Subject: Electric flying-boat drone for coastal survey

Hello,

We equip one customer, a fisheries station on an open coast, with unmanned survey systems. They need an electric flying-boat drone: a fixed-wing aircraft that takes off from the sea, flies a route on its own, and alights to measure afloat. There is no runway, and a boat crew is too slow for the area. We expect to take 20 a year.

It should fly for 2 hours and cover at least 110 km on a charge. Payload is 1 kg, camera included. Flying mass must stay under 25 kg. Assembled, it has to stand on a deck area 3.5 m wide and 2.2 m long. For the van it must come apart into pieces no longer than 1.6 m.

It lives in salt water, from -10 to 45 °C. Everything electrical must withstand immersion to IP67. It will alight in swell up to 1.5 m, and it has to be steerable at walking pace on the water. One leak, wherever it is, must not sink it.

The crew works from a small boat beside it. They must be able to make the propellers dead from outside without opening anything, and the operator must be able to do the same by radio.

Two items are already chosen. The camera has a round 51 mm base with four M3 screws on a 42 mm circle, a lead through its centre, and a 12 V supply. It needs a clear view ahead and down. The satellite antenna has an M12 x 1 female thread and needs open sky.

We understand that you have machining, sheet metal, welding, casting, plastics moulding and forming, printing, laser cutting, painting and electronics assembly, and suppliers for composite tube and sheet, rubber, foam, batteries and drives.

Regards

**Design reasoning**

**What the sea and the two hours ask for**

I start with 18.3 kg flying mass, or 180 N. Covering 110 km within two hours needs more than 15 m/s, so I take 18 m/s. With a lift-to-drag ratio near 10 and 65% drive efficiency, cruise takes 180 × 18 / 10 / 0.65 = 500 W. Radios, autopilot and radar add at least 15 W, so two hours is 1,030 Wh. My load cases are 4 g in the air and 7 g on the water.

**Keeping propellers out of the water**

The obvious layout is one hull with the wing on its deck. The deck there is about 235 mm above the keel. A 17 inch propeller at that height would reach down to about 20 mm, and I estimate the draught at 125 mm, so it would strike water. Two equal floats without a hull also lose: the packs and the equipment would be split between two dry rooms.

So a central hull carries everything heavy, and two cross tubes join it to a slim float on each side, 800 mm apart. Each float rises into a pylon that carries the wing, a motor and a tail boom. The motor axes lie 477 mm above the keel, which leaves the propeller tips 261 mm up. The deck stays free for hatches and antenna, and the camera sits at the tip of the bow, ahead of them.

Two motors also steer. A water rudder would be one more linkage in salt water. Unequal thrust at a 0.4 m lever works at any speed, so there are no rudders at all.

**Wing and tail**

The wing spans 3.10 m, with a chord of 290 mm tapering to 230 mm, and has about 0.82 m². At 18 m/s it needs a lift coefficient of 180 / (198 × 0.82) = 1.1. That is high, so I use a 13% section with 4% camber.

At 4 g each outer panel lifts about 250 N, centred some 0.55 m from the pylon's middle: 140 N m. The aluminium joiner there is 20 mm outside and 8 mm inside, with a section modulus of 765 mm³, so it sees 183 MPa against a yield near 276. Beyond the joiner's end the 22 x 20.2 mm carbon spar has 302 mm³ for 100 N m: 330 MPa if the skins give no help. The tube's maker must confirm that it bears this.

The skins strain with the spar. At 100 GPa for the carbon and 2.3 GPa for polycarbonate they carry about 8 MPa. A bare 1 mm skin would wrinkle well below that, so the wing is filled with poured foam at 32 kg/m³. Its 434 g makes 13.5 L, which is also flotation.

The skins grow and shrink far more than carbon. Over 749 mm and 30 degrees that is about 1.4 mm. Each wing spar is therefore bonded in one rib only, and the centre spar stops 3 mm short of the port pylon.

The stabilizer lies between the two fin tops, about 1 m behind the wing. One boom from the hull would need a raised stern and a second structure; the twin booms run straight on from the pylons.

**Shells, frames and fittings for twenty sets**

Moulded glass or carbon laminate would be lighter, but we have no lay-up shop. The 14 large shells are polycarbonate sheet, vacuum-formed over male tools: 1.6 mm in the hull, 1.3 mm in the floats. They need open shapes, so the hull, floats and wings all split into halves. Glass tape behind most seams lines the halves up and takes the glue.

Frames, flat ribs and bottom girders are laser-cut phenolic laminate, which needs no tool. Fittings with sockets and hollow sections, along with fins and control surfaces, are sintered PA12; injection tools make no sense for 20 a year. Metal is kept for the motor mounts, wing joiners and dowels, tube ends, antenna stalk and cooling plates.

The hull has a V bottom of about 20 degrees for landing in swell, and a 20 mm step a little behind the balance point so that it can break free of the water.

**Cross tubes that are also cable ducts**

In a 7 g landing, about 7.8 kg outside the hull loads four tube ends with 134 N each. From the pylon's middle to the hull's support is 263 mm, which makes 35 N m, or 39 MPa in a 30 x 27 mm carbon tube, if all four share alike. But the tail hangs behind both tubes, so the rear one takes more; its share, and a landing on one float, must be worked out before release. The cables set the bore. Each end holds an 18 mm sealed connector, and its leads lie in a coil that reaches 13 mm from the axis, against a bore radius of 13.5 mm. The coil lets the connector be drawn out and coupled by hand.

An M8 cap pulls each tube into its socket through a stainless nut lying across it. The cable holes and nut windows face fore and aft, near the neutral axis for vertical bending. Motor leads use the front tube, servo and sensor leads the rear one.

**Drives**

Each motor turns a 17 x 12 propeller directly at 7,000 rpm. The controller limits it to 32 A from the packs, or 1.4 kW. At 85% efficiency and 733 rad/s that gives 1.6 N m, within the motor's 1.8 N m peak. It is more than the motor's 1.2 kW rating, so I allow it only for the ten seconds of a take-off. I expect 61 N of thrust from each, two thirds of the weight together, to be measured. The two sealed ball bearings are in the bought motor.

Ailerons move 20 degrees each way and the elevator 30, by 1:1 linkages. At 25 m/s I estimate 0.3 N m for an aileron pair and 0.45 N m for the elevator, against 0.8 N m rated and 2 N m peak at the servo. At that peak the 26 mm arm puts 77 N in the pushrod at neutral, and 77 / cos 30° = 89 N at the elevator's full travel, which sizes horns and servo mounts. The camera's three axes are inside its bought, sealed unit.

**Power and stopping it**

Two 6-cell packs in series give 44.4 V and 1,066 Wh. They slide aft under the main hatch into a padded cradle. Both motors at their limit draw 64 A through an 80 A fuse. A contactor closes only while both the switch on the port fin and the command radio's stop output are closed; neither path runs through the autopilot. The switch sits in a printed mount on the fin's outer face, 0.4 m above the water, because on the hull's side the port propeller's disc would be only about 0.23 m away. Its two wires share the elevator's lead and take the last two poles of the port connector. The servos stay powered, with a small backup pack behind them. The controllers hang under aluminium plates in the deck, because a sealed hull has no cooling air.

**Building and servicing**

Frames, trays and rims go into the starboard hull half before the port half closes. Tubes and looms follow, then the starboard pylon, centre wing, port pylon, booms, stabilizer, motors and outer wings. For the van, the caps, wing bolts and boom bolts come out. Each servo comes away with its cover, and each hinge tube draws out lengthwise once its wing panel or the stabilizer is off.

**Check against the brief**

- Two hours: missed with a landing reserve. 1,066 / 515 is 2.1 h, but only with the packs nearly empty. To land with a fifth left, they must grow to at least 2 × 639 / 0.8 = 1,600 Wh: at the present 5.4 kg for 1,066 Wh they add 2.7 kg to a 20 kg aircraft, which then takes 639 W. Their room in the hull, cases included, is still to be checked.
- 110 km: met only by eating into that reserve. 1.7 h takes 875 Wh, 82% of the packs, or 90% if it weighs 20 kg. With the larger packs it is 1.7 × 639 / 1,600 = 68%. To be flown.
- Payload 1 kg: met by weight; the camera's 0.35 kg leaves 0.65 kg on the battery tray, where its mount, and any way to the water for measuring afloat, are still to be designed.
- Under 25 kg: met as drawn, at 18.3 kg, but open once the changes are in. Formed sheet and printed fittings may bring it to about 20 kg, to be weighed. That would raise cruise power to about 565 W, cut the flight to 1.9 h on empty packs and put the joiner at 200 MPa. The larger packs make it 22.7 kg; whether the larger wing and the pack cases fit into the other 2.3 kg has to be worked out.
- Deck area: met, 3.10 m by about 1.97 m, or 2.0 m with the camera turned aft. To stand level it rests on a stand that goes with each aircraft: two laser-cut laminate chocks, notched to the hull's bottom under the bow and aft frames and tied by two strips. The stand is not in the model and is still to be drawn. Without it, the aircraft leans about 13 degrees onto a float.
- Van: met; the hull is longest at 1.375 m.
- IP67: to be tested. The hatch gaskets are squeezed from 5 to 3.1 mm by only four screws each. Wing bays and tail drain instead of sealing, so what sits there is potted or sealed itself.
- -10 to 45 °C: the wing spars and control surfaces have room to move; the hull's bonded seams and the packs' capacity in the cold are to be tested. How hot packs, radios and controllers get in the closed hull at 45 °C is still to be calculated.
- Take-off, swell of 1.5 m, steering afloat and flying a route alone: to be tested.
- One leak: met on estimate. With the middle of the hull flooded, the closed ends (9.6 L), float foam (3.8 L) and wing foam (13.5 L) make 27 L, to carry 18.3 kg as drawn or 22.7 kg with the larger packs. It would settle to its wings, and the electronics would be lost. Lithium packs soaked in salt water can burn, so they need watertight cases with a gas vent.
- Propeller stop: met, by radio and by the switch on the port fin, with nothing to open. The switch lies 1.76 - 0.61 = 1.15 m behind the port propeller's disc, so the crew reaches it from astern, clear of both propellers.
- Camera and antenna: interfaces met, with four M3 inserts on a 42 mm circle round a 10 mm lead hole, 12 V, and an M12 x 1 stud. Nothing is above the antenna, but the propeller discs rise to about 30 degrees in its view; reception is to be tested with them turning. The camera looks ahead and up to 70 degrees down; at 70 the bow's tip already cuts into the picture, and straight down it is in the way. That part of the view is missed: the camera must hang from an arm ahead of the bow, for which the deck area leaves 0.2 m, and its maker must confirm that it tilts so far.

Two weak spots remain in flight. At a lift coefficient of 1.1, cruise is only some 10 to 15% above the stall. A gust could drop it on the crew, so the wing needs more area, for the 30% usual on an approach, with the larger packs aboard; span, drag and the joiner's stress have to be worked out. And with one motor dead and no rudder, the other must be throttled back and the aircraft glides down. That stays open: I must work out how much thrust it can hold straight, and if that can't keep it clear of the boat, the fins need rudders.

**Short of two hours, and not yet safe beside the boat**

None of these changes is in the model that follows. The wing, the pack cases, the rear tube's landing load and flight on one motor hold up its release because someone could be hurt, the larger packs because it falls short of two hours, and the camera's arm because the view straight down is missing.

design.py (build123d, millimetres) builds the pieces and their assembly, and ends with product, the parts list, where each made piece names the folder of its shop programs. Its other words: bodies: what moves as one, the first standing still; joins: how the copies of a body hold; joints: a tree, each at 0 in the pose drawn; loops: pins that close a linkage; cables: drawn only; order: each copy with the way it comes from, and how far; show: about six seconds of the product at work; yearly: how many are made in a year; spec: the ratings, loads, sizes and flows of such a product; drives: what moves each axis; tools: tool points with their payload; balances: it walks, flies, swims or balances. Part 1 of 4:

FILE: design.py
"""A twin-motor flying-boat drone. x runs to the port wing tip, y aft from the bow, z up from the keel."""
import copy
import functools
import math
from bisect import bisect
from collections import namedtuple

from build123d import *


BOND, SEAM = 0.1, 0.15  # glue lines: on a face, and between two shells' edges
HULL_TAPE, FLOAT_TAPE, NOSE_TAPE = (30, 0.6), (20, 0.4), (0.035, 0.3)  # glass tape behind the seams: width (in wings, share of the chord), thickness
UP, DOWN = (Align.CENTER, Align.CENTER, Align.MIN), (Align.CENTER, Align.CENTER, Align.MAX)
SIDES = PORT, STARBOARD = 1, -1


# Hull
HULL_LENGTH, HULL_WALL = 1375, 1.6
SHEER = [  # y, knuckle x, knuckle z, half width of the crown, crown z
    (-4, 5, 153, 1, 158), (10, 19, 152, 4, 161), (30, 33, 150, 7, 170), (60, 48, 147, 10, 192), (100, 63, 143, 14, 221), (150, 81, 137, 19, 243),
    (250, 107, 124, 26, 257), (390, 125, 108, 32, 254), (520, 131, 97, 38, 246), (690, 129, 90, 44, 234), (720, 128, 89, 46, 231),
    (830, 121, 88, 46, 231), (1020, 100, 96, 45, 231), (1100, 87, 103, 36, 222), (1230, 58, 114, 22, 194), (1380, 17, 126, 6, 150)]
BOTTOM = [  # y, keel z, chine x, chine z
    (-4, 139, 3, 145), (10, 126, 14, 138), (30, 108, 27, 124), (80, 78, 50, 104), (170, 47, 82, 86), (260, 29, 104, 76), (390, 13, 120, 62),
    (600, 2, 123, 47), (830, 0, 115, 40), (1020, 22, 93, 54), (1230, 55, 51, 73), (1380, 78, 11, 82)]
STATIONS = [-4, 1.5, 8, 15, 24, 35, 49, 65, 84, 106, 130, 156, *range(186, 1270, 36), 1296, 1322, 1344, 1363, 1380]
CROWN_DRAFT, CHINE_RADIUS = 2, 5  # the crown falls 2 degrees to each side
STEP_Y, STEP_HEIGHT, STEP_SWEEP, STEP_RADIUS, DRAIN_X = 834, 20, 4, 2.6, 24
Notch = namedtuple("Notch", "y0 y1 z0 z1")  # an opening across the deck, above a line from (y0, z0) to (y1, z1)
MAIN_HATCH, COOLING_BAY, AFT_HATCH = Notch(402, 648, 211, 202), Notch(701, 797, 222, 222), Notch(905, 1080, 198, 192)
HATCH_SCREWS, HEAD_SINK = {MAIN_HATCH: (451, 598), AFT_HATCH: (945, 1040)}, 1.1
NOTCH_RADIUS, HATCH_GAP, LEDGE, HATCH_WALL = 12, 0.6, 14, 1.8
HATCH_EDGE, GASKET, GASKET_GAP, GASKET_BAND = 4, 5, 3.1, (7.5, 13.5)  # the gasket's band: from and to, inside the opening's edge
LEDGE_DEPTH = HATCH_EDGE + GASKET_GAP
RIM_DEPTH, RIM_RIB, RIM_LAP = LEDGE_DEPTH + 3, {MAIN_HATCH: 20, AFT_HATCH: 16}, 8
INSERT_BOSS, INSERT_HOLE, INSERT_FLOOR = 8, 6.8, 2  # in the rims: the boss's diameter, the blind hole's depth, and the floor under it
HATCH_SKIRT, SKIRT_WALL, SKIRT_PLAY = {MAIN_HATCH: (71, 69, 204), AFT_HATCH: (63, 55, 198)}, 2, 1.5  # half widths fore and aft, lower edge
SKIRT_DEPTH = {MAIN_HATCH: 29, AFT_HATCH: 26}  # under the crown; deep enough for the skirt's sides to end square
HATCH_BEAMS, BEAM_DEPTH = {MAIN_HATCH: (451, 500, 549, 598), AFT_HATCH: (945, 992, 1040)}, 13
BOW_NOTCH = [(-30, 147), (34, 147), (80, 176), (130, 222), (174, 232), (174, 300), (-30, 300)]
BOW_BACKING = 180  # where the bow pad ends under the deck
PAD_Z, PAN_Y, GIMBAL_PCD = 154, 38, 42
STALK_Y, STALK_Z, STALK_D, STALK_LENGTH, STALK_FLANGE = 152, 248, 18, 54, 28
STALK_BORE, STALK_FOOT, STALK_STUD = 6.5, (14, 15), (12, 14, 10.4, 2)  # foot: d, length; stud: d, length, and its relief's
VENT_Y = 612
PLATE_X, PLATE_Y, PLATE_WIDTH, PLATE_LENGTH, PLATE_Z, PLATE_FLANGE, PLATE_HEIGHT = 23, 753, 34, 50, 223.5, 2, 7.5
PLATE_RIM = (4, 5)
LID, LID_Y = (118, 88), 749
COOLING_HALF, COOLING_RADIUS = (68.4, 67), 17  # the cooling frame's half widths fore and aft; its edge ends 1 mm thick, and adhesive fills the seam flush
LID_T, LID_LEDGE, COOLING_LAP, ESC, CLAMP_X = 3, 6, 5, (38, 66, 18), 48
RADOME_Y, RADOME_Z, RADOME = 968, 231.4, (84, 100)
SERVICE_FACE, SERVICE_Y, SERVICE_Z = 107, 739, 202
PANEL_WALL, PANEL_POCKET, PANEL_THREAD = 3.5, 19.6, (10, 0.75)

# Inside the hull
FRAME_T = 2
BOW_FRAME_Y, TUBE_FRAME_Y, STEP_FRAME_Y, AFT_FRAME_Y = 330, 689.1, 819.1, 1110
KEEL_X, STRINGER_X, TRAY_Z, TRAY_WIDTH, TRAY_Y = 20, 74, 60, 160, (400, 810)
END_STRINGER_X, GIRDER_DEPTH, GIRDER_TIP = 58, 30, 8  # ahead of the bow frame and behind the step frame
BOW_KEEL_Y, BOW_STRINGER_Y, STERN_KEEL_Y = 40, 135, 1300  # where they run out at the chine
BOW_GROMMET_Z, BOW_DRAIN_Z, BULKHEAD_VENT_Z, STERN_DRAIN = 127, 34, 198, (31, 1126)
LIMBER_X, LIMBER_HEIGHT, LIMBER_Y, LIMBER_D = 18, 4, (676, 806), 12  # notches for bilge water: over the keel in the frames, and in the girders
PACK, PACK_X, PACK_Y, STRAP_WIDTH, STRAP_T = (61, 206, 91), 36, 668, 25, 1.5
CRADLE_Y, CRADLE_WALL, CRADLE_PLAY, CRADLE_FOOT = 692, 1.6, 4.5, 79
CRADLE_POCKET = (PACK[0] + 2 * CRADLE_PLAY, PACK_Y + PACK[1] / 2 - CRADLE_Y, PACK[2] + CRADLE_PLAY)
LINER_T, LINER_LEAD = 5, (3, 10)  # its lead-in: depth, length
EAR_X, EAR_Y, LINK_Y, PACK_SOCKET_Y, FUSE_Y = 85, (420, 626), 460, 520, 590  # the tray's ears, beside the packs' way out
FUSE, SMALL_FUSE, SMALL_FUSE_X, XT90, XT90_PITCH, LINK = (26, 64, 20), (14, 36, 16), -107, (12, 24, 22), 10.9, (16, 32, 30)
BACKUP, BACKUP_STRAP = (30, 60, 27), 15
SHELF_Z, TAB_X, TAB_WIDTH = 110, 45, 20
HARNESS_X, HARNESS_Z = 99, 130
BOARD, BOARD_Y, BOARD_HOLES, BOARD_T, STANDOFF = (112, 106), 973, (102, 96), 1.6, 8
BOX, BOX_Y, BOX_WALL, BOX_SCREWS, DAMPER = (94, 54, 48), 1079, 2, (86, 46), 8
AUTOPILOT, EXIT_X, EXIT_Z = (54, 39, 18), 20, 38
PLUGS = {"battery": (33, -38), "port motor": (-14, -42), "starboard motor": (-36, -42), "avionics": (31, 7.5), "backup": (50.5, 7.5), "port aileron": (22.5, 4.6),
         "starboard aileron": (-18.5, 4.6), "elevator": (41, 47), "autopilot": (-2, 47), "camera": (-25, 47), "radio": (-39, 47), "stop": (10, -40)}  # on the board
RADIO, RADIO_X, RADIO_Y = (30, 58, 14), (-40, -6), 868
CONTACTOR, CONTACTOR_X, CONTACTOR_Y = (28, 50, 22), 25, 858
RADAR, RADAR_X, RADAR_Y, RADAR_Z, BRACKET_T = (50, 40, 18), 42, 359, 88, 2.5

# Cross tubes
TUBE_Y, TUBE_Z, TUBE_D, TUBE_BORE, TUBE_END = (672, 802), 204, 30, 27, 402
SLEEVE_D, SLEEVE_BORE, SLEEVE_END, LOOM_X, LOOM_D = 34, 30.2, 137, 23, 13
COLLAR_D, COLLAR_BORE, COLLAR_LENGTH, COLLAR_X, CAP_HEAD = 38, 30.1, 18, SLEEVE_END + 1.6, 2.5
CAP_THREAD, CAP_STUD, CAP_PINS = (8, 1.25), 41, 20
NUT_SEAT, NUT_WINDOW, NUT_PLAY, NUT_CHAMFER = 391, (10, 12, 2), 0.2, 1.5  # x of the windows' outer edge; their length, height and corner radius
COUPLER_X, COUPLER_D, COUPLER_LENGTH, COUPLER_THREAD = 300, 18, 28, (16, 0.75, 8)  # the in-line connectors in the tubes
LEAD_R, LEAD_SLOT, LEAD_POCKET, LEAD_ANGLES = 10.5, (17, 8), 8.6, ((-30, 0, 30), (-30, 30))  # past the nuts, in the front and the rear tube, in degrees aft of the top
CORD, GROOVE_DEPTH, GROOVE_WIDTH, CAP_RING = 1.5, 1.15, 2.1, 12  # O-rings under caps, gimbal and antenna
SOCKET_CORD, SOCKET_GROOVE, GROOVE_X = 2.5, (1.9, 3.3), -30  # O-rings in the sockets: groove's depth and width

# Floats and pylons
PYLON_X, PYLON_WALL, PYLON_HALF, PYLON_TOP = 400, 1.3, 20, 428
PYLON = [  # z, leading edge, end of the nose, start of the tail, trailing edge, half width
    (146, 570, 650, 800, 900, 28), (163, 583, 652, 808, 897, 25), (180, 599, 655, 818, 890, 20), (200, 620, 660, 822, 886, 20), (233, 653, 683, 822, 884, 20),
    (263, 681, 710, 824, 887, 20), (300, 694, 724, 828, 895, 20), (354, 699, 729, 840, 920, 20), (392, 700, 730, 856, 956, 20), (428, 700, 730, 880, 1014, 20)]
PYLON_LEVELS = range(PYLON[0][0], PYLON_TOP + 12, 12)
FLOAT_RADIUS, FLOAT_NOSE, FLOAT_TAIL, FLOAT_LENGTH = 42, 90, 250, 572
FLOAT_AXIS = Pos(0, 509, 141) * Rot(-1.7, 0, 0)
FORE_FOAM, AFT_FOAM, DRAIN_AT, DRAIN_ANGLE = (8, 236), (256, 480), 246, 28  # along the float, from its nose
POST_Y, POST_Z, POST_D = (734, 836), (196, 456), 16
SOCKET_D, SOCKET_END, CAP_BOSS_D, CAP_SEAT, FAIRING_SPUR = 37, 35, 24, PYLON_HALF + 0.6, 44
SOCKET_FLOOR, HEAD_LIP = 6, 8
LEADS_Y, LEADS_Z, GROMMET_D = 719, 408, 12
RISER_Y, FLOAT_VENT_Y, WEEP_D, SLOT_PLAY = 808, 868, 3, 1
HEAD_HALF, HEAD_WALL, HEAD_END = 24, 1.6, 1020
BOOM_Z, BOOM_D, BOOM_Y, BOOM_BOLT = 451, 26, (940, 1668), (954, 474)
BOOM_ROOT = [  # y, half width, bottom, top, fullness (0.55 is round)
    (800, 15, 456, 493, 0.9), (870, 18, 420, 495, 0.9), (950, 18, 420, 492, 0.9), (1020, 18, 425, 487, 0.9), (1090, 17, 425, 478, 0.85), (1130, 16, 425, 472, 0.8),
    (1160, 15.5, 434, 469, 0.68), (1215, 15, 436, 466, 0.55)]

# Propulsion: the nacelle's face, with 4 degrees of out-thrust; z points ahead
NACELLE_D, MOUNT_D, MOUNT_SPIGOT, MOUNT_RING, MOTOR_PCD = 47, 40, 16, 7, 30
MOUNT_BORE, MOUNT_FLOOR = 16, 11
NACELLE_Y, MOTOR_Z, OUT_THRUST = 672, 477, 4
MOTOR_D, MOTOR_FACE, PROP_SEAT, HUB, PROP_RADIUS, PROP_PITCH, SPINNER_TIP = 50, 62, 70, 14, 216, 305, 128
BLADE = [(10, 17, 10), (27, 18, 9), (50, 28, 6.5), (80, 37, 5), (115, 36, 4), (155, 29, 3), (190, 19, 2), (208, 12, 1.4), (216, 6, 1)]  # radius, chord, thickness
BLADE_ANGLE = {PORT: 23, STARBOARD: 9}

# Wing and stabilizer: NACA 4413 and 0011, each with its origin on the chord at 30%
Panel = namedtuple("Panel", "x0 x1 root tip thick camber")
SKIN, RIB_T, TRAILING = 1, 1.5, 0.7  # TRAILING: half the trailing edge's thickness
CENTRE = Panel(-PYLON_X + HEAD_HALF, PYLON_X - HEAD_HALF, 290, 290, 0.13, 0.04)
OUTER = Panel(PYLON_X + HEAD_HALF, 1500, 290, 230, 0.13, 0.04)
FIN_HALF = 11
TAIL = Panel(-PYLON_X + FIN_HALF, PYLON_X - FIN_HALF, 246, 246, 0.11, 0)
INCIDENCE = 5.5
WING_AT, TAIL_AT = Pos(0, 785, 471.5) * Rot(-INCIDENCE, 0, 0), Pos(0, 1798, 571)
TIP = [(1500, 230, 0), (1516, 212, 13), (1530, 172, 42), (1542, 116, 84), (1550, 60, 126)]  # x, chord, set back
TIP_HOLLOW = [(1502, 1.5), (1514, 1.7), (1525, 2.2), (1535, 2.6)]  # x, depth under the skin: more where the tip closes, for an even wall
SPAR_Z, SPAR_D, SPAR_END, JOINER_D, JOINER_WALL, JOINER_LENGTH = 9.7, 22, 1505, 20, 6, 340
SPAR_PLAY = 3  # between the centre spar's free end and the port pylon's head, for the skins to shrink in the cold
ROOT_RIB, DOWEL, DOWEL_D, DOWEL_LENGTH, CABLE_WAY, CABLE_WAY_D = 24, (100, 10), 12, 100, (28, 10), 10
CENTRE_RIBS, OUTER_RIBS = (-230, -80, 80, 230), (566, 980, 1320)
HINGE, HINGE_D, OVERHANG = 0.75, 6, 4
END_RIB, END_GAP, END_PLAY, HORN_T, ARM_T = 10, 0.6, 3, 3.5, 2.5  # the gap is at the middle hinge, the play at the ends
HINGE_HOLE, AILERON_PIN, ELEVATOR_PIN = 6.1, (OUTER.x0 + 1, 1083), (TAIL.x0 + 1, 776)  # hinge tubes: x of the first end, length
BRIDGE, TENON = 18, (22, 38, 3, 7)  # behind the middle hinge; tenon: from and to, aft of the hinge line, thickness, depth
AILERON_HINGES, ELEVATOR_HINGES = (780, 1140, OUTER.x1 - RIB_T / 2), (-346, 0, 346)
TAIL_SPAR, TAIL_SPAR_D, TAIL_RIB, TAIL_SCREWS, TAIL_CABLE = -42, 12, 14, (-56, 80), 14
SENSOR_WINDOW, SENSOR_COVER, SENSOR_SCREWS, SENSOR_SEAT, SENSOR_HOLE = (50, 124, 6), (84, 0.02, 0.62), (0.075, 0.57), 1.2, 9
AIR_DATA_Y, SENSOR_DEPTH, SENSOR_CORD, SENSOR_GROOVE = 40, 7.5, 3, (2.1, 2.3, 5.9)  # groove: its floor inside the window; from and to, under the skin
SENSOR_BAY, SENSOR_FLOOR, SENSOR_DRAINS = (34, 94), (-12, 4), (-16, 88)  # in the core: half width, aft end; its floor's front edge and height
GUTTER, DRAIN_D = 5, 4  # between a root rib and the core
PITOT_D, PITOT_LENGTH, PITOT_SHANK, PITOT_SEAT, PITOT_NOTCH = 10, 190, (8, 38), 2.5, (12, 5)  # the probe that it flies with is pulled out on land
PITOT_LOCK, PITOT_NIPPLES = (9, 33), (2.1, 8)  # its set screw's seat: above the axis, behind the shoulder; nipples: x, length
BLISTER = (90, 3.5)  # radius, height
Linkage = namedtuple("Linkage", "panel x rod tilt")
AILERON_LINK, ELEVATOR_LINK, HORN, LINK_REACH = Linkage(OUTER, 885, 60, 3), Linkage(TAIL, 17, 95, 0), 26, 18.5
AILERON_DUCT, AIR_DATA_DUCT = ((OUTER.x0 + ROOT_RIB, *CABLE_WAY), (AILERON_LINK.x + 4, 36, 10)), ((CENTRE.x0 + ROOT_RIB, *CABLE_WAY), (-18, 46, 18))  # through the cores
SERVO_LUGS = [(y, z) for y in (-34, 14) for z in (-5, 5)]  # standard servo, 48 x 10
SERVO_COVER, COVER_SCREWS = (-12, 46, -44, 30), [(x, y) for x in (-7.5, 41.5) for y in (-39.5, 25.5)]
FIN = [(345, 1724, 1897, 5), (436, 1640, 1926, 10), (466, 1640, 1936, 10), (575, 1722, 1972, 9)]  # z, leading edge, trailing edge, half thickness
FIN_SOCKET = 1612
STOP_FACE, STOP_Y, STOP_Z = 28, 1760, 530  # the arming switch's seat; x from the port fin's middle

# Gimbal
BALL_D, BALL_Y, BALL_Z = 62, 35, 246


def row_at(rows, s):
    """A table's other columns at s, on curves that pass through its rows and never overshoot them."""
    rates = [[(v - u) / (b[0] - a[0]) for u, v in zip(a, b)] for a, b in zip(rows, rows[1:])]
    slopes = [rates[0], *([2 * p * q / (p + q) if p * q > 0 else 0 for p, q in zip(a, b)] for a, b in zip(rates, rates[1:])), rates[-1]]
    k = min(max(bisect([r[0] for r in rows], s) - 1, 0), len(rows) - 2)
    h = rows[k + 1][0] - rows[k][0]
    t = (s - rows[k][0]) / h
    return [(1 + 2 * t) * (1 - t) ** 2 * a + t * (1 - t) ** 2 * h * p + t * t * (3 - 2 * t) * b + t * t * (t - 1) * h * q
            for a, b, p, q in zip(rows[k], rows[k + 1], slopes[k], slopes[k + 1])][1:]


def slant(rows, s):
    """How much thicker a wall is when it is cut at s, for each column."""
    return [math.hypot(1, b - a) for a, b in zip(row_at(rows, s - 0.5), row_at(rows, s + 0.5))]


def spread(a, b, count):
    return [a + (b - a) * k / (count - 1) for k in range(count)]


def flip(v):
    return Vector(-v.X, v.Y, v.Z)


def facing(at, way):
    return Plane(origin=at, z_dir=way).location


def on_side(side, place):
    """A port place, or its starboard twin for a piece that is symmetric in its own y."""
    p = Plane(place)
    return place if side == PORT else Plane(flip(p.origin), flip(p.x_dir), flip(p.z_dir)).location


def outline(runs):
    """A closed outline through runs of Bezier points; straight lines bridge the gaps."""
    edges = []
    for run, after in zip(runs, [*runs[1:], runs[0]]):
        edges.append(Edge.make_line(*run) if len(run) == 2 else Edge.make_bezier(*run))
        if (run[-1] - after[0]).length > 1e-6:
            edges.append(Edge.make_line(run[-1], after[0]))
    return Wire(edges)


def backward(runs):
    return [run[::-1] for run in runs[::-1]]


def both_sides(runs):
    """Runs that end on the centre line, and their mirror image on from there."""
    return runs + [[flip(p) for p in run] for run in backward(runs)]


def slab(x0, x1, y0, y1, z0=-100, z1=700):
    return Solid.make_box(x1 - x0, y1 - y0, z1 - z0, Plane((x0, y0, z0)))


def starboard_twin(port_piece):
    return port_piece.mirror(Plane.YZ)


# ---------------------------------------------------------------- hull lines

def deck_runs(y, depth):
    """From the knuckle over the shoulder to the centre line, depth under the skin."""
    (x, z, flat, top), (across, _, _, along) = row_at(SHEER, y), slant(SHEER, y)
    x, top, fall = x - depth * across, top - depth * along, math.tan(math.radians(CROWN_DRAFT))
    shoulder = flat + 0.55 * (x - flat)
    curve = [(x, z), (x - 0.04 * (top - z), z + 0.55 * (top - z)), (shoulder, top - shoulder * fall), (flat, top - flat * fall)]
    return [[Vector(a, y, b) for a, b in run] for run in (curve, [curve[-1], (0, top)])]


def bottom_runs(y, depth):
    """From the keel round the chine to the knuckle."""
    def corners(s):
        keel, x, z = row_at(BOTTOM, s)
        return Vector(0, s, keel), Vector(x, s, z)
    (keel, chine), ahead, knuckle = corners(y), corners(y + 1), deck_runs(y, depth)[0][0]
    out, rise = (chine - keel).normalized(), (ahead[0] + ahead[1] - keel - chine) / 2
    sink = depth * math.hypot(1, rise.Z * out.X - rise.X * out.Z) / out.X
    keel, x = keel + Vector(0, 0, sink), chine.X - depth * slant(BOTTOM, y)[1]
    chine = keel + out * (x / out.X)
    r = min(CHINE_RADIUS, 0.3 * x)
    turn = [chine - out * r, chine, chine + (knuckle - chine).normalized() * r]
    return [[keel, turn[0]], turn, [turn[2], knuckle]]


def hull_section(y, depth):
    return outline(both_sides(bottom_runs(y, depth) + deck_runs(y, depth)))


def afterbody_cut(depth):
    """What the step takes off the bottom, from there to the stern."""
    def section(y):
        keel, x, z = row_at(BOTTOM, y)
        rise = (z - keel) / x
        keel += STEP_HEIGHT + depth * math.hypot(1, rise)
        return Wire.make_polygon([(-5, y, keel - 5 * rise), (x + 25, y, keel + (x + 25) * rise), (x + 25, y, -20), (-5, y, -20)])
    sweep = math.tan(math.radians(STEP_SWEEP))
    behind = Wire.make_polygon([(-10, STEP_Y - depth + 10 * sweep, -30), (200, STEP_Y - depth - 200 * sweep, -30), (200, 1400, -30), (-10, 1400, -30)])
    return Solid.make_loft([section(y) for y in spread(STEP_Y - 24, HULL_LENGTH + 8, 16)]) & Solid.extrude(Face(behind), (0, 0, 300))


def hull_body(depth):
    """The port half of the hull, solid, depth under the skin."""
    bow, stern = 1.2 * depth, HULL_LENGTH - depth
    plan = Wire.make_polygon([(-1, bow - 0.6, -10), (200, bow + 120, -10), (200, stern - 30, -10), (-1, stern, -10)])
    with BuildPart() as half:
        add(Solid.make_loft([outline(bottom_runs(y, depth) + deck_runs(y, depth)) for y in STATIONS[depth > 0:]]))
        add(afterbody_cut(depth), mode=Mode.SUBTRACT)
        add(Solid.extrude(Face(plan), (0, 0, 300)), mode=Mode.INTERSECT)
        step = half.faces().filter_by(GeomType.PLANE).sort_by_distance((60, STEP_Y, 30))[0]
        fillet([e for e in step.edges() if e.length > 100 and e.center().Z < step.center().Z], STEP_RADIUS - depth)
    return half.part


def deck_layer(notch, outer, inner):
    """The deck between two depths, a little longer than the notch."""
    return Solid.make_loft([outline(both_sides(deck_runs(y, outer)) + backward(both_sides(deck_runs(y, inner))))
                            for y in STATIONS if notch.y0 - 90 < y < notch.y1 + 90])


def notch_face(notch, grow=0):
    """The opening seen from the side, in y and z."""
    y0, y1, z0, z1 = notch.y0 - grow, notch.y1 + grow, notch.z0 - grow, notch.z1 - grow
    with BuildSketch() as face:
        Polygon((y0, z0), (y1, z1), (y1, 300), (y0, 300), align=None)
        fillet(face.vertices().sort_by(Axis.Y)[:2], max(NOTCH_RADIUS + grow, 4))
    return face.sketch


def bow_notch_face(grow=0):
    with BuildSketch() as face:
        Polygon(*BOW_NOTCH, align=None)
        fillet([v for v in face.vertices() if v.X > 0 and v.Y < 250], NOTCH_RADIUS)
        if grow:
            offset(amount=grow)
    return face.sketch


def across(face):
    """A side view, drawn right through the hull."""
    return Solid.extrude((Plane.YZ.offset(-150) * face).face(), (300, 0, 0))


def on_deck(y, z):
    """The place on the port deck at that height, with z along the outward normal."""
    def point(s, height):
        curve = Edge.make_bezier(*deck_runs(s, 0)[0])
        return curve.intersect(Plane.XY.offset(height))[0].center()
    here = point(y, z)
    return facing(here, (point(y + 1, z) - here).cross(point(y, z + 0.2) - here))


@functools.cache
def hatch_screws(notch):
    height = lambda y: notch.z0 + (notch.z1 - notch.z0) * (y - notch.y0) / (notch.y1 - notch.y0) + LEDGE / 2
    return [on_side(side, on_deck(y, height(y))) for y in HATCH_SCREWS[notch] for side in SIDES]


# ---------------------------------------------------------------- pylon and float lines

def pylon_runs(z, depth):
    (front, nose, tail, back, half), (lead, _, _, trail, flare) = row_at(PYLON, z), slant(PYLON, z)
    front, back, half = front + depth * lead, back - depth * trail, half - depth * flare
    runs = ([(0, front), (0.55 * half, front), (half, nose - 0.55 * (nose - front)), (half, nose)], [(half, nose), (half, tail)],
            [(half, tail), (half, tail + 0.4 * (back - tail)), (9 - 1.6 * depth, back), (0, back)])
    return [[Vector(x, y, z) for x, y in run] for run in runs]


def float_profile(depth):
    r, tip = FLOAT_RADIUS - depth, FLOAT_LENGTH - 4
    runs = ([(0, depth), (0.62 * r, depth), (r, 0.3 * FLOAT_NOSE), (r, FLOAT_NOSE)], [(r, FLOAT_NOSE), (r, FLOAT_TAIL)],
            [(r, FLOAT_TAIL), (r, FLOAT_TAIL + 120), (27 - depth, tip - 90), (4 - depth, tip)], [(4 - depth, tip), (3 - depth, FLOAT_LENGTH - depth), (0, FLOAT_LENGTH - depth)])
    return Face(outline([[Vector(*p) for p in run] for run in runs]))


def pylon_body(depth):
    """Half a float with its pylon, solid, on the +x side of their middle plane."""
    with BuildPart() as half:
        add(FLOAT_AXIS * Solid.revolve(float_profile(depth).rotate(Axis.Y, -90), 180, Axis.Y))
        add(Solid.make_loft([outline(pylon_runs(z, depth)) for z in PYLON_LEVELS]))
    return half.part


def nacelle(side):
    """On the pylon's own x."""
    toe = math.radians(OUT_THRUST * side)
    return Plane((1.5 * side, NACELLE_Y, MOTOR_Z), (math.cos(toe), math.sin(toe), 0), (math.sin(toe), -math.cos(toe), 0)).location


def boom_root_body(y0, y1, depth):
    def section(y):
        half, bottom, top, full = row_at(BOOM_ROOT, y)
        half, middle, high = half - depth, (bottom + top) / 2, (top - bottom) / 2 - depth
        quarter = lambda k: [Vector(x, y, middle + k * z) for x, z in ((0, high), (full * half, high), (half, full * high), (half, 0))]
        return outline(both_sides([quarter(-1), quarter(1)[::-1]]))
    return Solid.make_loft([section(y) for y in spread(y0, y1, 20)])


# ---------------------------------------------------------------- aerofoils

def chord(panel, x):
    return panel.root + (panel.tip - panel.root) * (x - panel.x0) / (panel.x1 - panel.x0)


def foil_point(panel, x, u, side, depth=0):
    """At the share u of the chord, on the upper (1) or lower (-1) side or the mean line (0), depth under the skin."""
    def skin(s):
        t, c = s * s, chord(panel, x)
        half = 5 * panel.thick * c * (0.2969 * s - 0.126 * t - 0.3516 * t ** 2 + 0.2843 * t ** 3 - 0.1036 * t ** 4) + TRAILING * t
        mean = panel.camber * c * (1 - ((t - 0.4) / (0.4 if t < 0.4 else 0.6)) ** 2)
        return Vector(x, (t - 0.3) * c, mean + side * half)
    s = math.sqrt(u)
    return skin(s) + (skin(s + 1e-4) - skin(s - 1e-4)).normalized().cross(Vector(side * depth, 0, 0)) if depth else skin(s)


def foil_edge(panel, x, side, depth, u0=0, u1=1):
    spots = spread(math.sqrt(u0), math.sqrt(u1), 19)
    return Edge.make_spline([foil_point(panel, x, s * s, side, depth) for s in spots], parameters=spots)


def between(first, second):
    """The closed outline between two curves that run the same way."""
    ends = [(first @ t, second @ t) for t in (1, 0)]
    lines = [[Edge.make_line(a, b)] if (a - b).length > 1e-4 else [] for a, b in ends]
    return Wire([first, *lines[0], second, *lines[1]])


def foil(panel, x, depth=0, u1=1, u0=0):
    return between(*(foil_edge(panel, x, side, depth, u0, u1) for side in (1, -1)))


def foil_body(panel, x0, x1, depth=0, u1=1):
    return Solid.make_loft([foil(panel, x, depth, u1) for x in (x0, x1)], ruled=True)


def foil_layer(panel, side, x0, x1, outer, inner, u0=0, u1=1):
    return Solid.make_loft([between(*(foil_edge(panel, x, side, d, u0, u1) for d in (outer, inner))) for x in (x0, x1)], ruled=True)


def on_skin(panel, x, y, side):
    """The place on the skin there, with z along the outward normal."""
    u = y / chord(panel, x) + 0.3
    here = foil_point(panel, x, u, side)
    return facing(here, here - foil_point(panel, x, u, side, 1))


def hinge_point(panel, x):
    return foil_point(panel, x, HINGE, 0)


def nose_radius(panel, x):
    return foil_point(panel, x, HINGE, 1).Z - hinge_point(panel, x).Z - SKIN - 0.6


def hinge_frame(panel, x):
    """On the hinge line, with x along it and z up."""
    way = (hinge_point(panel, x + 1) - hinge_point(panel, x)).normalized()
    return Plane(hinge_point(panel, x), way, way.cross(Vector(0, 1, 0))).location


def horn_frame(link):
    return hinge_frame(link.panel, link.x) * Rot(-link.tilt, 0, 0)


def servo_frame(link):
    return horn_frame(link) * Pos(0, -link.rod, 0)


def cover_face(link, grow=0):
    """The servo's cover seen from above, on the chord plane."""
    (x0, x1, y0, y1), frame = SERVO_COVER, Plane(servo_frame(link))
    with BuildSketch(Plane((frame.origin.X, frame.origin.Y), (frame.x_dir.X, frame.x_dir.Y), (0, 0, 1))) as face:
        with Locations(((x0 + x1) / 2, (y0 + y1) / 2)):
            RectangleRounded(x1 - x0 + 2 * grow, y1 - y0 + 2 * grow, max(5 + grow, 2))
    return face.sketch


def cover_screws(link):
    return [on_skin(link.panel, *tuple((servo_frame(link) * Pos(x, y)).position)[:2], -1) for x, y in COVER_SCREWS]


def surface_cutout(panel):
    """What both skins lose to the aileron or elevator, seen from above."""
    x0, x1 = (AILERON_HINGES[0] + RIB_T / 2, panel.x1 + 20) if panel == OUTER else (ELEVATOR_HINGES[0] + RIB_T / 2, ELEVATOR_HINGES[2] - RIB_T / 2)
    with BuildSketch() as face:
        Polygon(*((x, hinge_point(panel, x).Y - OVERHANG) for x in (x0, x1)), (x1, 240), (x0, 240), align=None)
        fillet(face.vertices().sort_by(Axis.Y)[:2], 3.2)
    return face.sketch


def pitot_notch(grow=0):
    """What both centre skins lose to the probe's socket, seen from above."""
    width, depth = PITOT_NOTCH
    with BuildSketch() as face:
        with Locations((0, depth + grow - 0.3 * CENTRE.root)):
            RectangleRounded(width + 2 * grow, 30, 3.2 + grow, align=(Align.CENTER, Align.MAX))
    return face.sketch


def behind_wing(panel):
    """All that lies aft of the trailing edge, seen from above."""
    x0, x1 = panel.x0 - 60, panel.x1 + 60
    return Face(Wire.make_polygon([(x0, 0.7 * chord(panel, x0)), (x1, 0.7 * chord(panel, x1)), (x1, 400), (x0, 400)]))


def sensor_window(grow=0):
    with BuildSketch() as face:
        with Locations((0, SENSOR_WINDOW[2])):
            RectangleRounded(SENSOR_WINDOW[0] + 2 * grow, SENSOR_WINDOW[1] + 2 * grow, 7 + grow)
    return face.sketch


def sensor_screws():
    return [on_skin(CENTRE, 0, (u - 0.3) * CENTRE.root, 1) for u in SENSOR_SCREWS]


def pitot_place():
    """At the probe's shoulder, in the centre wing's nose; z points ahead, level with the hull, and y up."""
    return Pos(0, PITOT_SEAT - 0.3 * CENTRE.root) * Rot(90 + INCIDENCE, 0, 0)


def pitot_lock():
    return pitot_place() * facing((0, PITOT_LOCK[0], -PITOT_LOCK[1]), (0, 1, 0))


def skin_holes(panel, side):
    """Drilled: (place, diameter). Those in the lower skins are drains"""
    if side > 0:
        return [(place, SENSOR_HOLE) for place in sensor_screws()] * (panel == CENTRE)
    gutter = panel.x0 + (TAIL_RIB if panel == TAIL else ROOT_RIB) + GUTTER / 2
    drains = [(x, (u - 0.3) * panel.root) for x in (gutter, -gutter)[:1 + (panel != OUTER)] for u in (0.3, 0.85)]
    return [(on_skin(panel, x, y, side), DRAIN_D) for x, y in drains + [(0, y) for y in SENSOR_DRAINS] * (panel == CENTRE)]


def upright(face):
    """A plan view, drawn right through a wing."""
    return Solid.extrude(face.face().moved(Pos(0, 0, -60)), (0, 0, 120))


# ---------------------------------------------------------------- hull

def drain_place():
    """In the starboard face of the step, where the hull is deepest."""
    sweep = math.radians(STEP_SWEEP)
    y = STEP_Y - DRAIN_X * math.tan(sweep)
    keel, x, z = row_at(BOTTOM, y)
    return on_side(STARBOARD, facing((DRAIN_X, y, keel + (z - keel) * DRAIN_X / x + (STEP_HEIGHT + STEP_RADIUS) / 2), (math.sin(sweep), math.cos(sweep), 0)))


def stern_drain_place():
    """In the starboard bottom, at the low end of the stern's compartment."""
    def bottom(x, y):
        keel, half, z = row_at(BOTTOM, y)
        return Vector(x, y, keel + STEP_HEIGHT + (z - keel) * x / half)
    x, y = STERN_DRAIN
    return on_side(STARBOARD, facing(bottom(x, y), (bottom(x, y + 1) - bottom(x, y)).cross(bottom(x + 1, y) - bottom(x, y))))


@functools.cache
def hull_shell():
    """What both halves share, on the port side."""
    with BuildPart() as shell:
        add(hull_body(0))
        add(hull_body(HULL_WALL), mode=Mode.SUBTRACT)
        split(bisect_by=Plane.YZ.offset(SEAM / 2), keep=Keep.TOP)
        for face in (bow_notch_face(), *map(notch_face, (MAIN_HATCH, COOLING_BAY, AFT_HATCH))):
            add(across(face), mode=Mode.SUBTRACT)
        with Locations(*(Plane.YZ.location * Pos(y, TUBE_Z) for y in TUBE_Y)):
            Cylinder(SLEEVE_D / 2 + BOND, 150, align=UP, mode=Mode.SUBTRACT)
    return shell.part


def service_window():
    with BuildSketch() as face:
        with Locations((SERVICE_Y, SERVICE_Z)):
            Circle(10.5)
    return face.sketch


def make_port_hull_shell():
    with BuildPart() as shell:
        add(copy.deepcopy(hull_shell()))
        add(across(service_window()), mode=Mode.SUBTRACT)
    return shell.part


def make_starboard_hull_shell():
    with BuildPart() as shell:
        add(copy.deepcopy(hull_shell()))
        with Locations(*(on_side(STARBOARD, place) for place in (drain_place(), stern_drain_place()))):
            Cylinder(5.1, 12, mode=Mode.SUBTRACT)
    return starboard_twin(shell.part)


# Each seam's tape is laid in epoxy along one shell's edge, against release film in the other, before the frames go in.
# Cured, it is a lip that lines the halves up and takes the second one's glue

def keel_tape(y0, y1):
    width, thickness = HULL_TAPE
    with BuildPart() as tape:
        add(hull_body(HULL_WALL + BOND) & slab(-1, width / 2, y0 + 1, y1 - 1))
        add(hull_body(HULL_WALL + BOND + thickness), mode=Mode.SUBTRACT)
        add(slab(-1, width, 0, AFT_FRAME_Y, 138), mode=Mode.SUBTRACT)
        mirror(about=Plane.YZ)
    return tape.part


def make_bow_keel_tape():
    return keel_tape(14, BOW_FRAME_Y)


def make_keel_tape():
    """From bulkhead to bulkhead, over the step."""
    return keel_tape(BOW_FRAME_Y + FRAME_T, AFT_FRAME_Y)


def make_stern_tape():
    """Along the keel, up the transom and back along the deck."""
    return keel_tape(AFT_FRAME_Y + FRAME_T, HULL_LENGTH + 1)


def deck_tape(y0, y1):
    width, thickness = HULL_TAPE
    with BuildPart() as tape:
        add(deck_layer(Notch(y0, y1, 0, 0), HULL_WALL + BOND, HULL_WALL + BOND + thickness) & slab(-width / 2, width / 2, y0 + 1, y1 - 1))
    return tape.part


def make_bow_deck_tape():
    return deck_tape(BOW_BACKING, BOW_FRAME_Y)


def make_fore_deck_tape():
    return deck_tape(BOW_FRAME_Y + FRAME_T, MAIN_HATCH.y0 - RIM_LAP)


def make_middle_deck_tape():
    return deck_tape(MAIN_HATCH.y1 + RIM_LAP, COOLING_BAY.y0 - COOLING_LAP)


def make_aft_deck_tape():
    return deck_tape(COOLING_BAY.y1 + COOLING_LAP, AFT_HATCH.y0 - RIM_LAP)


def gimbal_recess(grow):
    with BuildPart() as recess:
        with BuildSketch(Plane.XZ.offset(-PAN_Y)):
            with BuildLine():
                Polyline((58 + grow, 260), (0, 260), (0, PAD_Z - 3 * grow), (26.5 + grow, PAD_Z - 3 * grow))
                Spline((26.5 + grow, PAD_Z - 3 * grow), (29 + grow, 168 - grow), (41 + grow, 186 - grow), (53 + grow, 212), (58 + grow, 260))
            make_face()
        revolve(axis=Axis((0, PAN_Y, 0), (0, 0, 1)))
        with BuildSketch(Plane.YZ):
            Polygon((56, 164 - 2 * grow), (132 + grow, 222 - grow), (136 + grow, 258), (56, 258), align=None)
        extrude(amount=11 + grow, both=True)
    return recess.part


def make_bow_pad():
    """Closes the bow: the gimbal's recess, and the socket of the antenna's stalk."""
    def bow(depth):
        return Solid.make_loft([hull_section(y, depth) for y in STATIONS[2 * (depth > 0):16]])
    with BuildPart() as pad:
        add(bow(0) & across(bow_notch_face(-0.2)))
        with BuildSketch() as backing:
            Polygon((14, 143), (68, 143), (140, 212), (BOW_BACKING, 224), (BOW_BACKING, 300), (14, 300), align=None)
        add(bow(HULL_WALL + 0.25) & across(backing.sketch))
        add((bow(4) & slab(-90, 90, 50, 200)) - gimbal_recess(2.5), mode=Mode.SUBTRACT)
        add(Solid.extrude(Face(Wire.make_polygon([(0, 0), (120, 72), (120, 200), (-120, 200), (-120, 72)])), (0, 0, 300)), mode=Mode.INTERSECT)
        with Locations((0, STALK_Y, STALK_Z)):
            gussets = Box(110, 3, 23, align=DOWN, mode=Mode.PRIVATE) + Box(3, 44, 23, align=DOWN, mode=Mode.PRIVATE)
        add(gussets & bow(3))
        with Locations((0, STALK_Y, STALK_Z)):
            Cylinder(STALK_D / 2 + 2, 20, align=DOWN)
            CounterBoreHole(4, STALK_FOOT[0] / 2 + BOND, STALK_FOOT[1] + 1, 25)
        add(gimbal_recess(0), mode=Mode.SUBTRACT)
        add(slab(-50, 50, -5, PAN_Y - 4, PAD_Z, 200), mode=Mode.SUBTRACT)
        with Locations((0, PAN_Y, PAD_Z)):
            Hole(5, 20)
            with PolarLocations(GIMBAL_PCD / 2, 4, 45):
                Hole(2, 6.5)
        with BuildSketch(Plane((0, PAN_Y, PAD_Z))):
            Circle((TUBE_D + CORD + GROOVE_WIDTH) / 2)
            Circle((TUBE_D + CORD - GROOVE_WIDTH) / 2, mode=Mode.SUBTRACT)
        extrude(amount=-GROOVE_DEPTH, mode=Mode.SUBTRACT)
    return pad.part


def skirt_prism(notch, grow=0, below=0):
    """The outside of a hatch's skirt, drawn up through the deck."""
    (fore, aft, edge), y0, y1 = HATCH_SKIRT[notch], notch.y0 + LEDGE + SKIRT_PLAY, notch.y1 - LEDGE - SKIRT_PLAY
    with BuildPart() as prism:
        with BuildSketch(Plane.XY.offset(edge - below)) as plan:
            Polygon((-fore, y0), (fore, y0), (aft, y1), (-aft, y1), align=None)
            fillet(plan.vertices(), NOTCH_RADIUS)
            if grow:
                offset(amount=grow)
        extrude(amount=70 + below)
    return prism.part


def hatch(notch):
    """A thick edge, a skirt and cross beams keep it stiff enough for four screws to squeeze the gasket all round; its bosses seat on the rim's inserts."""
    with BuildPart() as pockets:
        add(skirt_prism(notch, -SKIRT_WALL, 20))
        add(deck_layer(notch, HATCH_WALL, SKIRT_DEPTH[notch] + 1), mode=Mode.INTERSECT)
        beams = deck_layer(notch, 1, BEAM_DEPTH)
        for y in HATCH_BEAMS[notch]:
            add(beams & slab(-100, 100, y - SKIRT_WALL / 2, y + SKIRT_WALL / 2), mode=Mode.SUBTRACT)
    with BuildPart() as lid:
        add(skirt_prism(notch))
        add(deck_layer(notch, HATCH_EDGE - 1, SKIRT_DEPTH[notch]), mode=Mode.INTERSECT)
        add(deck_layer(notch, 0, HATCH_EDGE) & across(notch_face(notch, -HATCH_GAP)))
        add(pockets.part, mode=Mode.SUBTRACT)
        with Locations(*(place * Pos(0, 0, -2) for place in hatch_screws(notch))):
            Cone(3, 3.6, LEDGE_DEPTH - 2, align=DOWN)
        with Locations(*(place * Pos(0, 0, -HEAD_SINK) for place in hatch_screws(notch))):
            Cylinder(3.2, 3, align=UP, mode=Mode.SUBTRACT)
            Hole(1.7, LEDGE_DEPTH)
    return lid.part


def vent_seat():
    return Pos(0, VENT_Y + 8, row_at(SHEER, VENT_Y + 8)[3] - 3.5)


def make_main_hatch():
    crown = row_at(SHEER, VENT_Y)[3]
    def hood(radius, length):
        with BuildPart() as dome:
            with BuildSketch(Plane((0, VENT_Y - 4, crown - 4))):
                with BuildLine():
                    EllipticalCenterArc((0, 0), radius, length, start_angle=0, arc_size=90)
                    Polyline((0, length), (0, 0), (radius, 0))
                make_face()
            revolve(axis=Axis((0, 0, crown - 4), (0, 1, 0)))
        return dome.part - deck_layer(MAIN_HATCH, 0.8, 30)
    with BuildPart() as lid:
        add(hatch(MAIN_HATCH))
        add(hood(15, 34) - hood(13.5, 31))
        with Locations(vent_seat()):
            Cylinder(9, 2.4, align=UP)
            Cylinder(4, 10, mode=Mode.SUBTRACT)
    return lid.part


def make_aft_hatch():
    with BuildPart() as lid:
        add(hatch(AFT_HATCH))
        with BuildSketch(Plane.XY.offset(RADOME_Z)):
            with Locations((0, RADOME_Y)):
                RectangleRounded(*RADOME, 4)
        add(extrude(amount=-6, mode=Mode.PRIVATE) - deck_layer(AFT_HATCH, 0.8, 20))
        with Locations((0, RADOME_Y, RADOME_Z)):
            Hole(3, 10)
    return lid.part


def hatch_rim(notch):
    """Along the sides, between the screws, its ledge is a solid beam; across the crown it is ribbed. A boss behind each insert keeps its hole blind and watertight."""
    flank, inserts = HATCH_SKIRT[notch][1] - NOTCH_RADIUS - 2, [place * Pos(0, 0, -LEDGE_DEPTH) for place in hatch_screws(notch)]
    with BuildPart() as rim:
        add(deck_layer(notch, HULL_WALL + BOND, 4) & across(notch_face(notch, RIM_LAP)))
        add(deck_layer(notch, 3, RIM_RIB[notch]) & across(notch_face(notch, 4)))
        add(deck_layer(notch, RIM_DEPTH, RIM_RIB[notch] + 1) & slab(-flank, flank, notch.y0 - 1.5, notch.y1 + 1.5), mode=Mode.SUBTRACT)
        with Locations(*(place * Pos(0, 0, -1) for place in inserts)):
            Cylinder(INSERT_BOSS / 2, INSERT_HOLE + INSERT_FLOOR - 1, align=DOWN)
        add(across(notch_face(notch, -LEDGE)), mode=Mode.SUBTRACT)
        add(skirt_prism(notch, SKIRT_PLAY - 0.2, 20), mode=Mode.SUBTRACT)
        add(deck_layer(notch, -1, LEDGE_DEPTH) & across(notch_face(notch)), mode=Mode.SUBTRACT)
        with Locations(*inserts):
            Cylinder(4.5, LEDGE_DEPTH, align=UP, mode=Mode.SUBTRACT)
            Hole(2, INSERT_HOLE)
    return rim.part


def make_main_hatch_rim():
    return hatch_rim(MAIN_HATCH)


def make_aft_hatch_rim():
    return hatch_rim(AFT_HATCH)


def gasket(notch):
    """Sponge tape on the rim's ledge, inboard of the screws and squeezed by 38%: it is drawn into both the hatch and the rim"""
    underside = LEDGE_DEPTH + 0.1 * GASKET
    with BuildPart() as tape:
        add(deck_layer(notch, underside - GASKET, underside) & across(notch_face(notch, -GASKET_BAND[0])))
        add(across(notch_face(notch, -GASKET_BAND[1])), mode=Mode.SUBTRACT)
    return tape.part


def make_main_hatch_gasket():
    return gasket(MAIN_HATCH)


def make_aft_hatch_gasket():
    return gasket(AFT_HATCH)


def lid_prism(grow):
    with BuildPart() as prism:
        with BuildSketch(Plane.XY.offset(TUBE_Z)):
            with Locations((0, LID_Y)):
                RectangleRounded(LID[0] + 2 * grow, LID[1] + 2 * grow, 10 + grow)
        extrude(amount=40)
    return prism.part


def cooling_prism(grow):
    """The cooling frame's outline, drawn up through the deck."""
    (fore, aft), y0, y1 = COOLING_HALF, COOLING_BAY.y0, COOLING_BAY.y1
    with BuildPart() as prism:
        with BuildSketch(Plane.XY.offset(TUBE_Z)) as plan:
            Polygon((-fore - grow, y0 - grow), (fore + grow, y0 - grow), (aft + grow, y1 + grow), (-aft - grow, y1 + grow), align=None)
            fillet(plan.vertices(), COOLING_RADIUS + grow)
        extrude(amount=40)
    return prism.part


def make_cooling_frame():
    """Flush in the deck, with a lap under it and a ledge for the cooling lid."""
    with BuildPart() as frame:
        add(deck_layer(COOLING_BAY, 0, LID_T) & across(notch_face(COOLING_BAY, -0.2)) & cooling_prism(0))
        add(deck_layer(COOLING_BAY, HULL_WALL + BOND, 3.6) & cooling_prism(COOLING_LAP))
        add(deck_layer(COOLING_BAY, LID_T - 0.5, LID_T + BOND + 2) & lid_prism(HATCH_GAP + 2))
        add(deck_layer(COOLING_BAY, -1, LID_T + BOND) & lid_prism(HATCH_GAP), mode=Mode.SUBTRACT)
        add(lid_prism(-LID_LEDGE), mode=Mode.SUBTRACT)
        with Locations(facing((0, TUBE_Y[1], TUBE_Z), (1, 0, 0))):
            Cylinder(SLEEVE_D / 2 + 0.5, 2 * SLEEVE_END, mode=Mode.SUBTRACT)
    return frame.part


def clamp_screws():
    return [facing((side * CLAMP_X, LID_Y, PLATE_Z - ESC[2]), (0, 0, -1)) for side in SIDES]


def make_cooling_lid():
    """Carries both motor controllers on their plates; it is bedded in peelable sealant, and lifts out with them."""
    with BuildPart() as lid:
        add(deck_layer(COOLING_BAY, 0, LID_T) & lid_prism(0))
        with BuildSketch(Plane.XY.offset(PLATE_Z + PLATE_FLANGE)):
            with Locations((0, PLATE_Y)):
                Rectangle(2 * PLATE_X + PLATE_WIDTH + 8, PLATE_LENGTH + 12)
        extrude(amount=3)
        with Locations(*clamp_screws()):
            Cylinder(3.5, ESC[2] + 5, align=DOWN)
            Hole(0.85, 9)
        with BuildSketch(Plane.XY.offset(PLATE_Z)):
            with Locations(*((side * PLATE_X, PLATE_Y) for side in SIDES)):
                RectangleRounded(PLATE_WIDTH + 0.5, PLATE_LENGTH + 0.5, 3)
        extrude(amount=12, mode=Mode.SUBTRACT)
    return lid.part


def make_controller_clamp():
    """Holds both motor controllers up against their plates"""
    with BuildPart() as bar:
        with BuildSketch():
            SlotCenterToCenter(2 * CLAMP_X, 8)
            with GridLocations(2 * CLAMP_X, 0, 2, 1):
                Circle(1.3, mode=Mode.SUBTRACT)
        extrude(amount=FRAME_T)
    return bar.part


def make_cooling_plate():
    with BuildPart() as plate:
        with BuildSketch():
            RectangleRounded(PLATE_WIDTH + 2 * PLATE_RIM[0], PLATE_LENGTH + 2 * PLATE_RIM[1], 3)
        extrude(amount=PLATE_FLANGE)
        with BuildSketch():
            RectangleRounded(PLATE_WIDTH, PLATE_LENGTH, 3)
        extrude(amount=PLATE_HEIGHT)
    return plate.part

def shoulder(side):
    """Fairs both cross tubes into the deck; the port one carries the service socket."""
    with BuildPart() as fairing:
        for y in TUBE_Y:
            with BuildSketch(Plane.XY.offset(TUBE_Z)):
                with BuildLine():
                    Spline((SLEEVE_END, y + 19.5), (118, y + 20.5), (98, y + 23.5), (66, y + 25))
                    Polyline((66, y + 25), (66, y), (SLEEVE_END, y), (SLEEVE_END, y + 19.5))
                make_face()
            revolve(axis=Axis((0, y, TUBE_Z), (1, 0, 0)))
        with BuildPart(mode=Mode.ADD):
            with BuildSketch(Plane.YZ.offset(70)):
                with Locations((sum(TUBE_Y) / 2, SERVICE_Z)):
                    RectangleRounded(TUBE_Y[1] - TUBE_Y[0], 32, 9)
            web = extrude(amount=SERVICE_FACE + 5 - 70)
            fillet(web.faces().sort_by(Axis.X)[-1].edges(), 3)
        add(Solid.make_loft([hull_section(y, -BOND) for y in STATIONS if 560 < y < 920]), mode=Mode.SUBTRACT)
        with Locations(*(Plane.YZ.offset(SLEEVE_END).location * Pos(y, TUBE_Z) for y in TUBE_Y)):
            Hole(SLEEVE_D / 2 + 0.15, 80)
        if side == PORT:
            with BuildSketch(Plane.YZ.offset(SERVICE_FACE)):
                with Locations((SERVICE_Y, SERVICE_Z)):
                    SlotCenterToCenter(16, 20)
            extrude(amount=6, mode=Mode.SUBTRACT)
            with BuildSketch(Plane.YZ.offset(SERVICE_FACE - PANEL_WALL)):  # a flat seat for the panel nut
                with Locations((SERVICE_Y, SERVICE_Z)):
                    Circle(PANEL_POCKET / 2)
            extrude(amount=-40, mode=Mode.SUBTRACT)
            with Locations(Plane.YZ.offset(SERVICE_FACE).location * Pos(SERVICE_Y, SERVICE_Z)):
                Hole(PANEL_THREAD[0] / 2 + 0.2, 40)
    return fairing.part


def make_port_shoulder():
    return shoulder(PORT)


def make_starboard_shoulder():
    return starboard_twin(shoulder(STARBOARD))


def frame_outline(y):
    """The hull's inside at a frame, in x and z; it clears the shell over the frame's thickness."""
    middle = y + FRAME_T / 2
    lean = max(math.sqrt(k * k - 1) for k in slant(SHEER, middle) + slant(BOTTOM, middle))
    depth = HULL_WALL + BOND + lean * FRAME_T / 2
    runs = both_sides(bottom_runs(middle, depth) + deck_runs(middle, depth))
    with BuildSketch() as section:
        add(Face(outline([[Vector(p.X, p.Z) for p in run[::-1]] for run in runs[::-1]])))
        if y > STEP_Y:
            keel, x, z = row_at(BOTTOM, y + FRAME_T)
            sill = keel + STEP_HEIGHT + (HULL_WALL + 2 * BOND) * math.hypot(1, (z - keel) / x)
            Polygon((0, sill), (-2 * x, sill + 2 * (z - keel)), (-2 * x, 0), (2 * x, 0), (2 * x, sill + 2 * (z - keel)), align=None, mode=Mode.SUBTRACT)
    return section.sketch


def floor_z(x, y):
    """The top of the bottom with its glue line, as if there were no step."""
    keel, chine = bottom_runs(y, HULL_WALL + BOND)[0]
    return keel.Z + (chine.Z - keel.Z) * x / chine.X


def hull_frame(y):
    """Flat, in x and z of the hull; its top clears the deck's tape, and its limber notch the keel's."""
    top = min(deck_runs(s, HULL_WALL + BOND + HULL_TAPE[1])[1][1].Z for s in (y, y + FRAME_T)) - HULL_TAPE[0] / 2 * math.tan(math.radians(CROWN_DRAFT)) - BOND
    with BuildPart() as frame:
        with BuildSketch():
            add(frame_outline(y))
            Rectangle(300, top, align=(Align.CENTER, Align.MIN), mode=Mode.INTERSECT)
            Rectangle(2 * LIMBER_X, floor_z(LIMBER_X, y) + LIMBER_HEIGHT, align=(Align.CENTER, Align.MIN), mode=Mode.SUBTRACT)
            with Locations(*((side * HARNESS_X, HARNESS_Z) for side in SIDES)):
                Circle(7, mode=Mode.SUBTRACT)
            if y == TUBE_FRAME_Y:
                with Locations((0, TRAY_Z)):
                    RectangleRounded(TRAY_WIDTH + 10, 108, 4, align=(Align.CENTER, Align.MIN), mode=Mode.SUBTRACT)
                with Locations(*((side * x, TRAY_Z) for x in (KEEL_X, STRINGER_X) for side in SIDES)):
                    Rectangle(FRAME_T + 0.2, 24, mode=Mode.SUBTRACT)
                with Locations(*((side * PACK_X, TRAY_Z) for side in SIDES)):
                    Rectangle(2 * (PACK_X - KEEL_X), 4 * STRAP_T, mode=Mode.SUBTRACT)
            if y == STEP_FRAME_Y:
                with Locations((0, 150)):
                    RectangleRounded(TRAY_WIDTH + 10, 52, 12, mode=Mode.SUBTRACT)
                with Locations((0, 84)):
                    RectangleRounded(140, 30, 12, mode=Mode.SUBTRACT)
                add(shelf_slots(), mode=Mode.SUBTRACT)
            with Locations(*((side * LOOM_X, TUBE_Z) for side in SIDES)):
                Circle(LOOM_D / 2 + 2, mode=Mode.SUBTRACT)
        extrude(amount=FRAME_T)
    return frame.part


def shelf_slots():
    with BuildSketch() as slots:
        with Locations(*((side * TAB_X, SHELF_Z + FRAME_T / 2) for side in SIDES)):
            Rectangle(TAB_WIDTH + 0.3, FRAME_T + 0.2)
    return slots.sketch


def bulkhead(y):
    """Flat, in x and z of the hull. Filleted all round, it shuts off a watertight end, which breathes through a membrane."""
    with BuildPart() as frame:
        with BuildSketch():
            add(frame_outline(y))
            with Locations((0, BULKHEAD_VENT_Z)):
                Circle(4, mode=Mode.SUBTRACT)
            if y == BOW_FRAME_Y:
                for z, d in ((BOW_GROMMET_Z, GROMMET_D + BOND), (BOW_DRAIN_Z, 10 + 2 * BOND)):
                    with Locations((0, z)):
                        Circle(d / 2, mode=Mode.SUBTRACT)
            else:
                add(shelf_slots(), mode=Mode.SUBTRACT)
        extrude(amount=FRAME_T)
    return frame.part


def make_bow_frame():
    return bulkhead(BOW_FRAME_Y)


def make_tube_frame():
    return hull_frame(TUBE_FRAME_Y)


def make_step_frame():
    return hull_frame(STEP_FRAME_Y)


def make_aft_frame():
    return bulkhead(AFT_FRAME_Y)


def girder(x):
    """A web on the bottom from the bow frame to the step frame, halved into the tube frame. Flat, in y and z of the hull."""
    floor = lambda y: (y, floor_z(x + FRAME_T / 2, y))
    y0, y1 = BOW_FRAME_Y + FRAME_T + BOND, STEP_FRAME_Y - BOND
    with BuildPart() as web:
        with BuildSketch():
            with BuildLine():
                Spline(*map(floor, spread(y0, y1, 12)))
                Polyline(floor(y1), (y1, TRAY_Z), (y0, TRAY_Z), floor(y0))
            make_face()
            with Locations((TUBE_FRAME_Y + FRAME_T / 2, TRAY_Z - 11.8)):
                Rectangle(FRAME_T + 0.2, 60, align=(Align.CENTER, Align.MAX), mode=Mode.SUBTRACT)
            with Locations(*map(floor, LIMBER_Y)):
                Circle(LIMBER_D / 2, mode=Mode.SUBTRACT)
            if x == KEEL_X:
                with Locations(*((y, 37) for y in (480, 560, 640, 745))):
                    SlotOverall(56, 20, mode=Mode.SUBTRACT)
        extrude(amount=FRAME_T / 2, both=True)
    return web.part


def make_keel_strip():
    return girder(KEEL_X)


def make_stringer():
    return girder(STRINGER_X)


def end_girder(x, root, tip, tip_depth=GIRDER_TIP, level=None):
    """A web on the bottom from a frame toward the bow or the stern, with a limber notch at its low end. Its top follows the bottom, or is level.
    Flat, in y and z of the hull."""
    floor = lambda y, rise=0: (y, floor_z(x + FRAME_T / 2, y) + (STEP_HEIGHT - BOND / 2) * (root > STEP_FRAME_Y) + rise)
    top = [(tip, level), (root, level)] if level else [floor(tip, tip_depth), floor(root, GIRDER_DEPTH)]
    with BuildPart() as web:
        with BuildSketch():
            with BuildLine():
                Spline(*map(floor, spread(root, tip, 20)))
                Polyline(floor(tip), *top, floor(root))
            make_face()
            with Locations(floor(root + math.copysign(LIMBER_D + 2, tip - root))):
                Circle(LIMBER_D / 2, mode=Mode.SUBTRACT)
        extrude(amount=FRAME_T / 2, both=True)
    return web.part


def make_bow_keel_strip():
    return end_girder(KEEL_X, BOW_FRAME_Y - BOND, BOW_KEEL_Y)


def make_bow_stringer():
    return end_girder(END_STRINGER_X, BOW_FRAME_Y - BOND, BOW_STRINGER_Y)


def make_aft_keel_strip():
    return end_girder(KEEL_X, STEP_FRAME_Y + FRAME_T + BOND, AFT_FRAME_Y - BOND, GIRDER_DEPTH)


def make_aft_stringer():
    # It carries the avionics shelf along its whole length
    return end_girder(END_STRINGER_X, STEP_FRAME_Y + FRAME_T + BOND, AFT_FRAME_Y - BOND, level=SHELF_Z)


def make_stern_keel_strip():
    return end_girder(KEEL_X, AFT_FRAME_Y + FRAME_T + BOND, STERN_KEEL_Y)


def make_battery_tray():
    """The packs' straps and the backup pack's pass through its slots."""
    with BuildPart() as tray:
        with BuildSketch():
            with Locations((0, sum(TRAY_Y) / 2)):
                RectangleRounded(TRAY_WIDTH, TRAY_Y[1] - TRAY_Y[0], 6)
            with Locations((0, sum(EAR_Y) / 2)):
                RectangleRounded(2 * EAR_X + BACKUP[0], EAR_Y[1] - EAR_Y[0], 4)
            with Locations((SMALL_FUSE_X + SMALL_FUSE[0] / 2, FUSE_Y)):
                RectangleRounded(2 * SMALL_FUSE[0] + 2, SMALL_FUSE[1] + 6, 4)
            with Locations(*((side * PACK_X, PACK_Y + y) for side in SIDES for y in (-PACK[1] / 2 - STRAP_T, PACK[1] / 2 + CRADLE_WALL + STRAP_T))):
                SlotCenterToCenter(STRAP_WIDTH + 1, 2 * STRAP_T, mode=Mode.SUBTRACT)
            with Locations(*((EAR_X, LINK_Y + way * (BACKUP[1] / 2 + STRAP_T)) for way in SIDES)):
                SlotCenterToCenter(BACKUP_STRAP + 1, 2 * STRAP_T, mode=Mode.SUBTRACT)
            with Locations(*((side * (KEEL_X + STRINGER_X) / 2, y) for side in SIDES for y in (440, 510))):
                RectangleRounded(36, 56, 10, mode=Mode.SUBTRACT)
        extrude(amount=FRAME_T)
    return tray.part
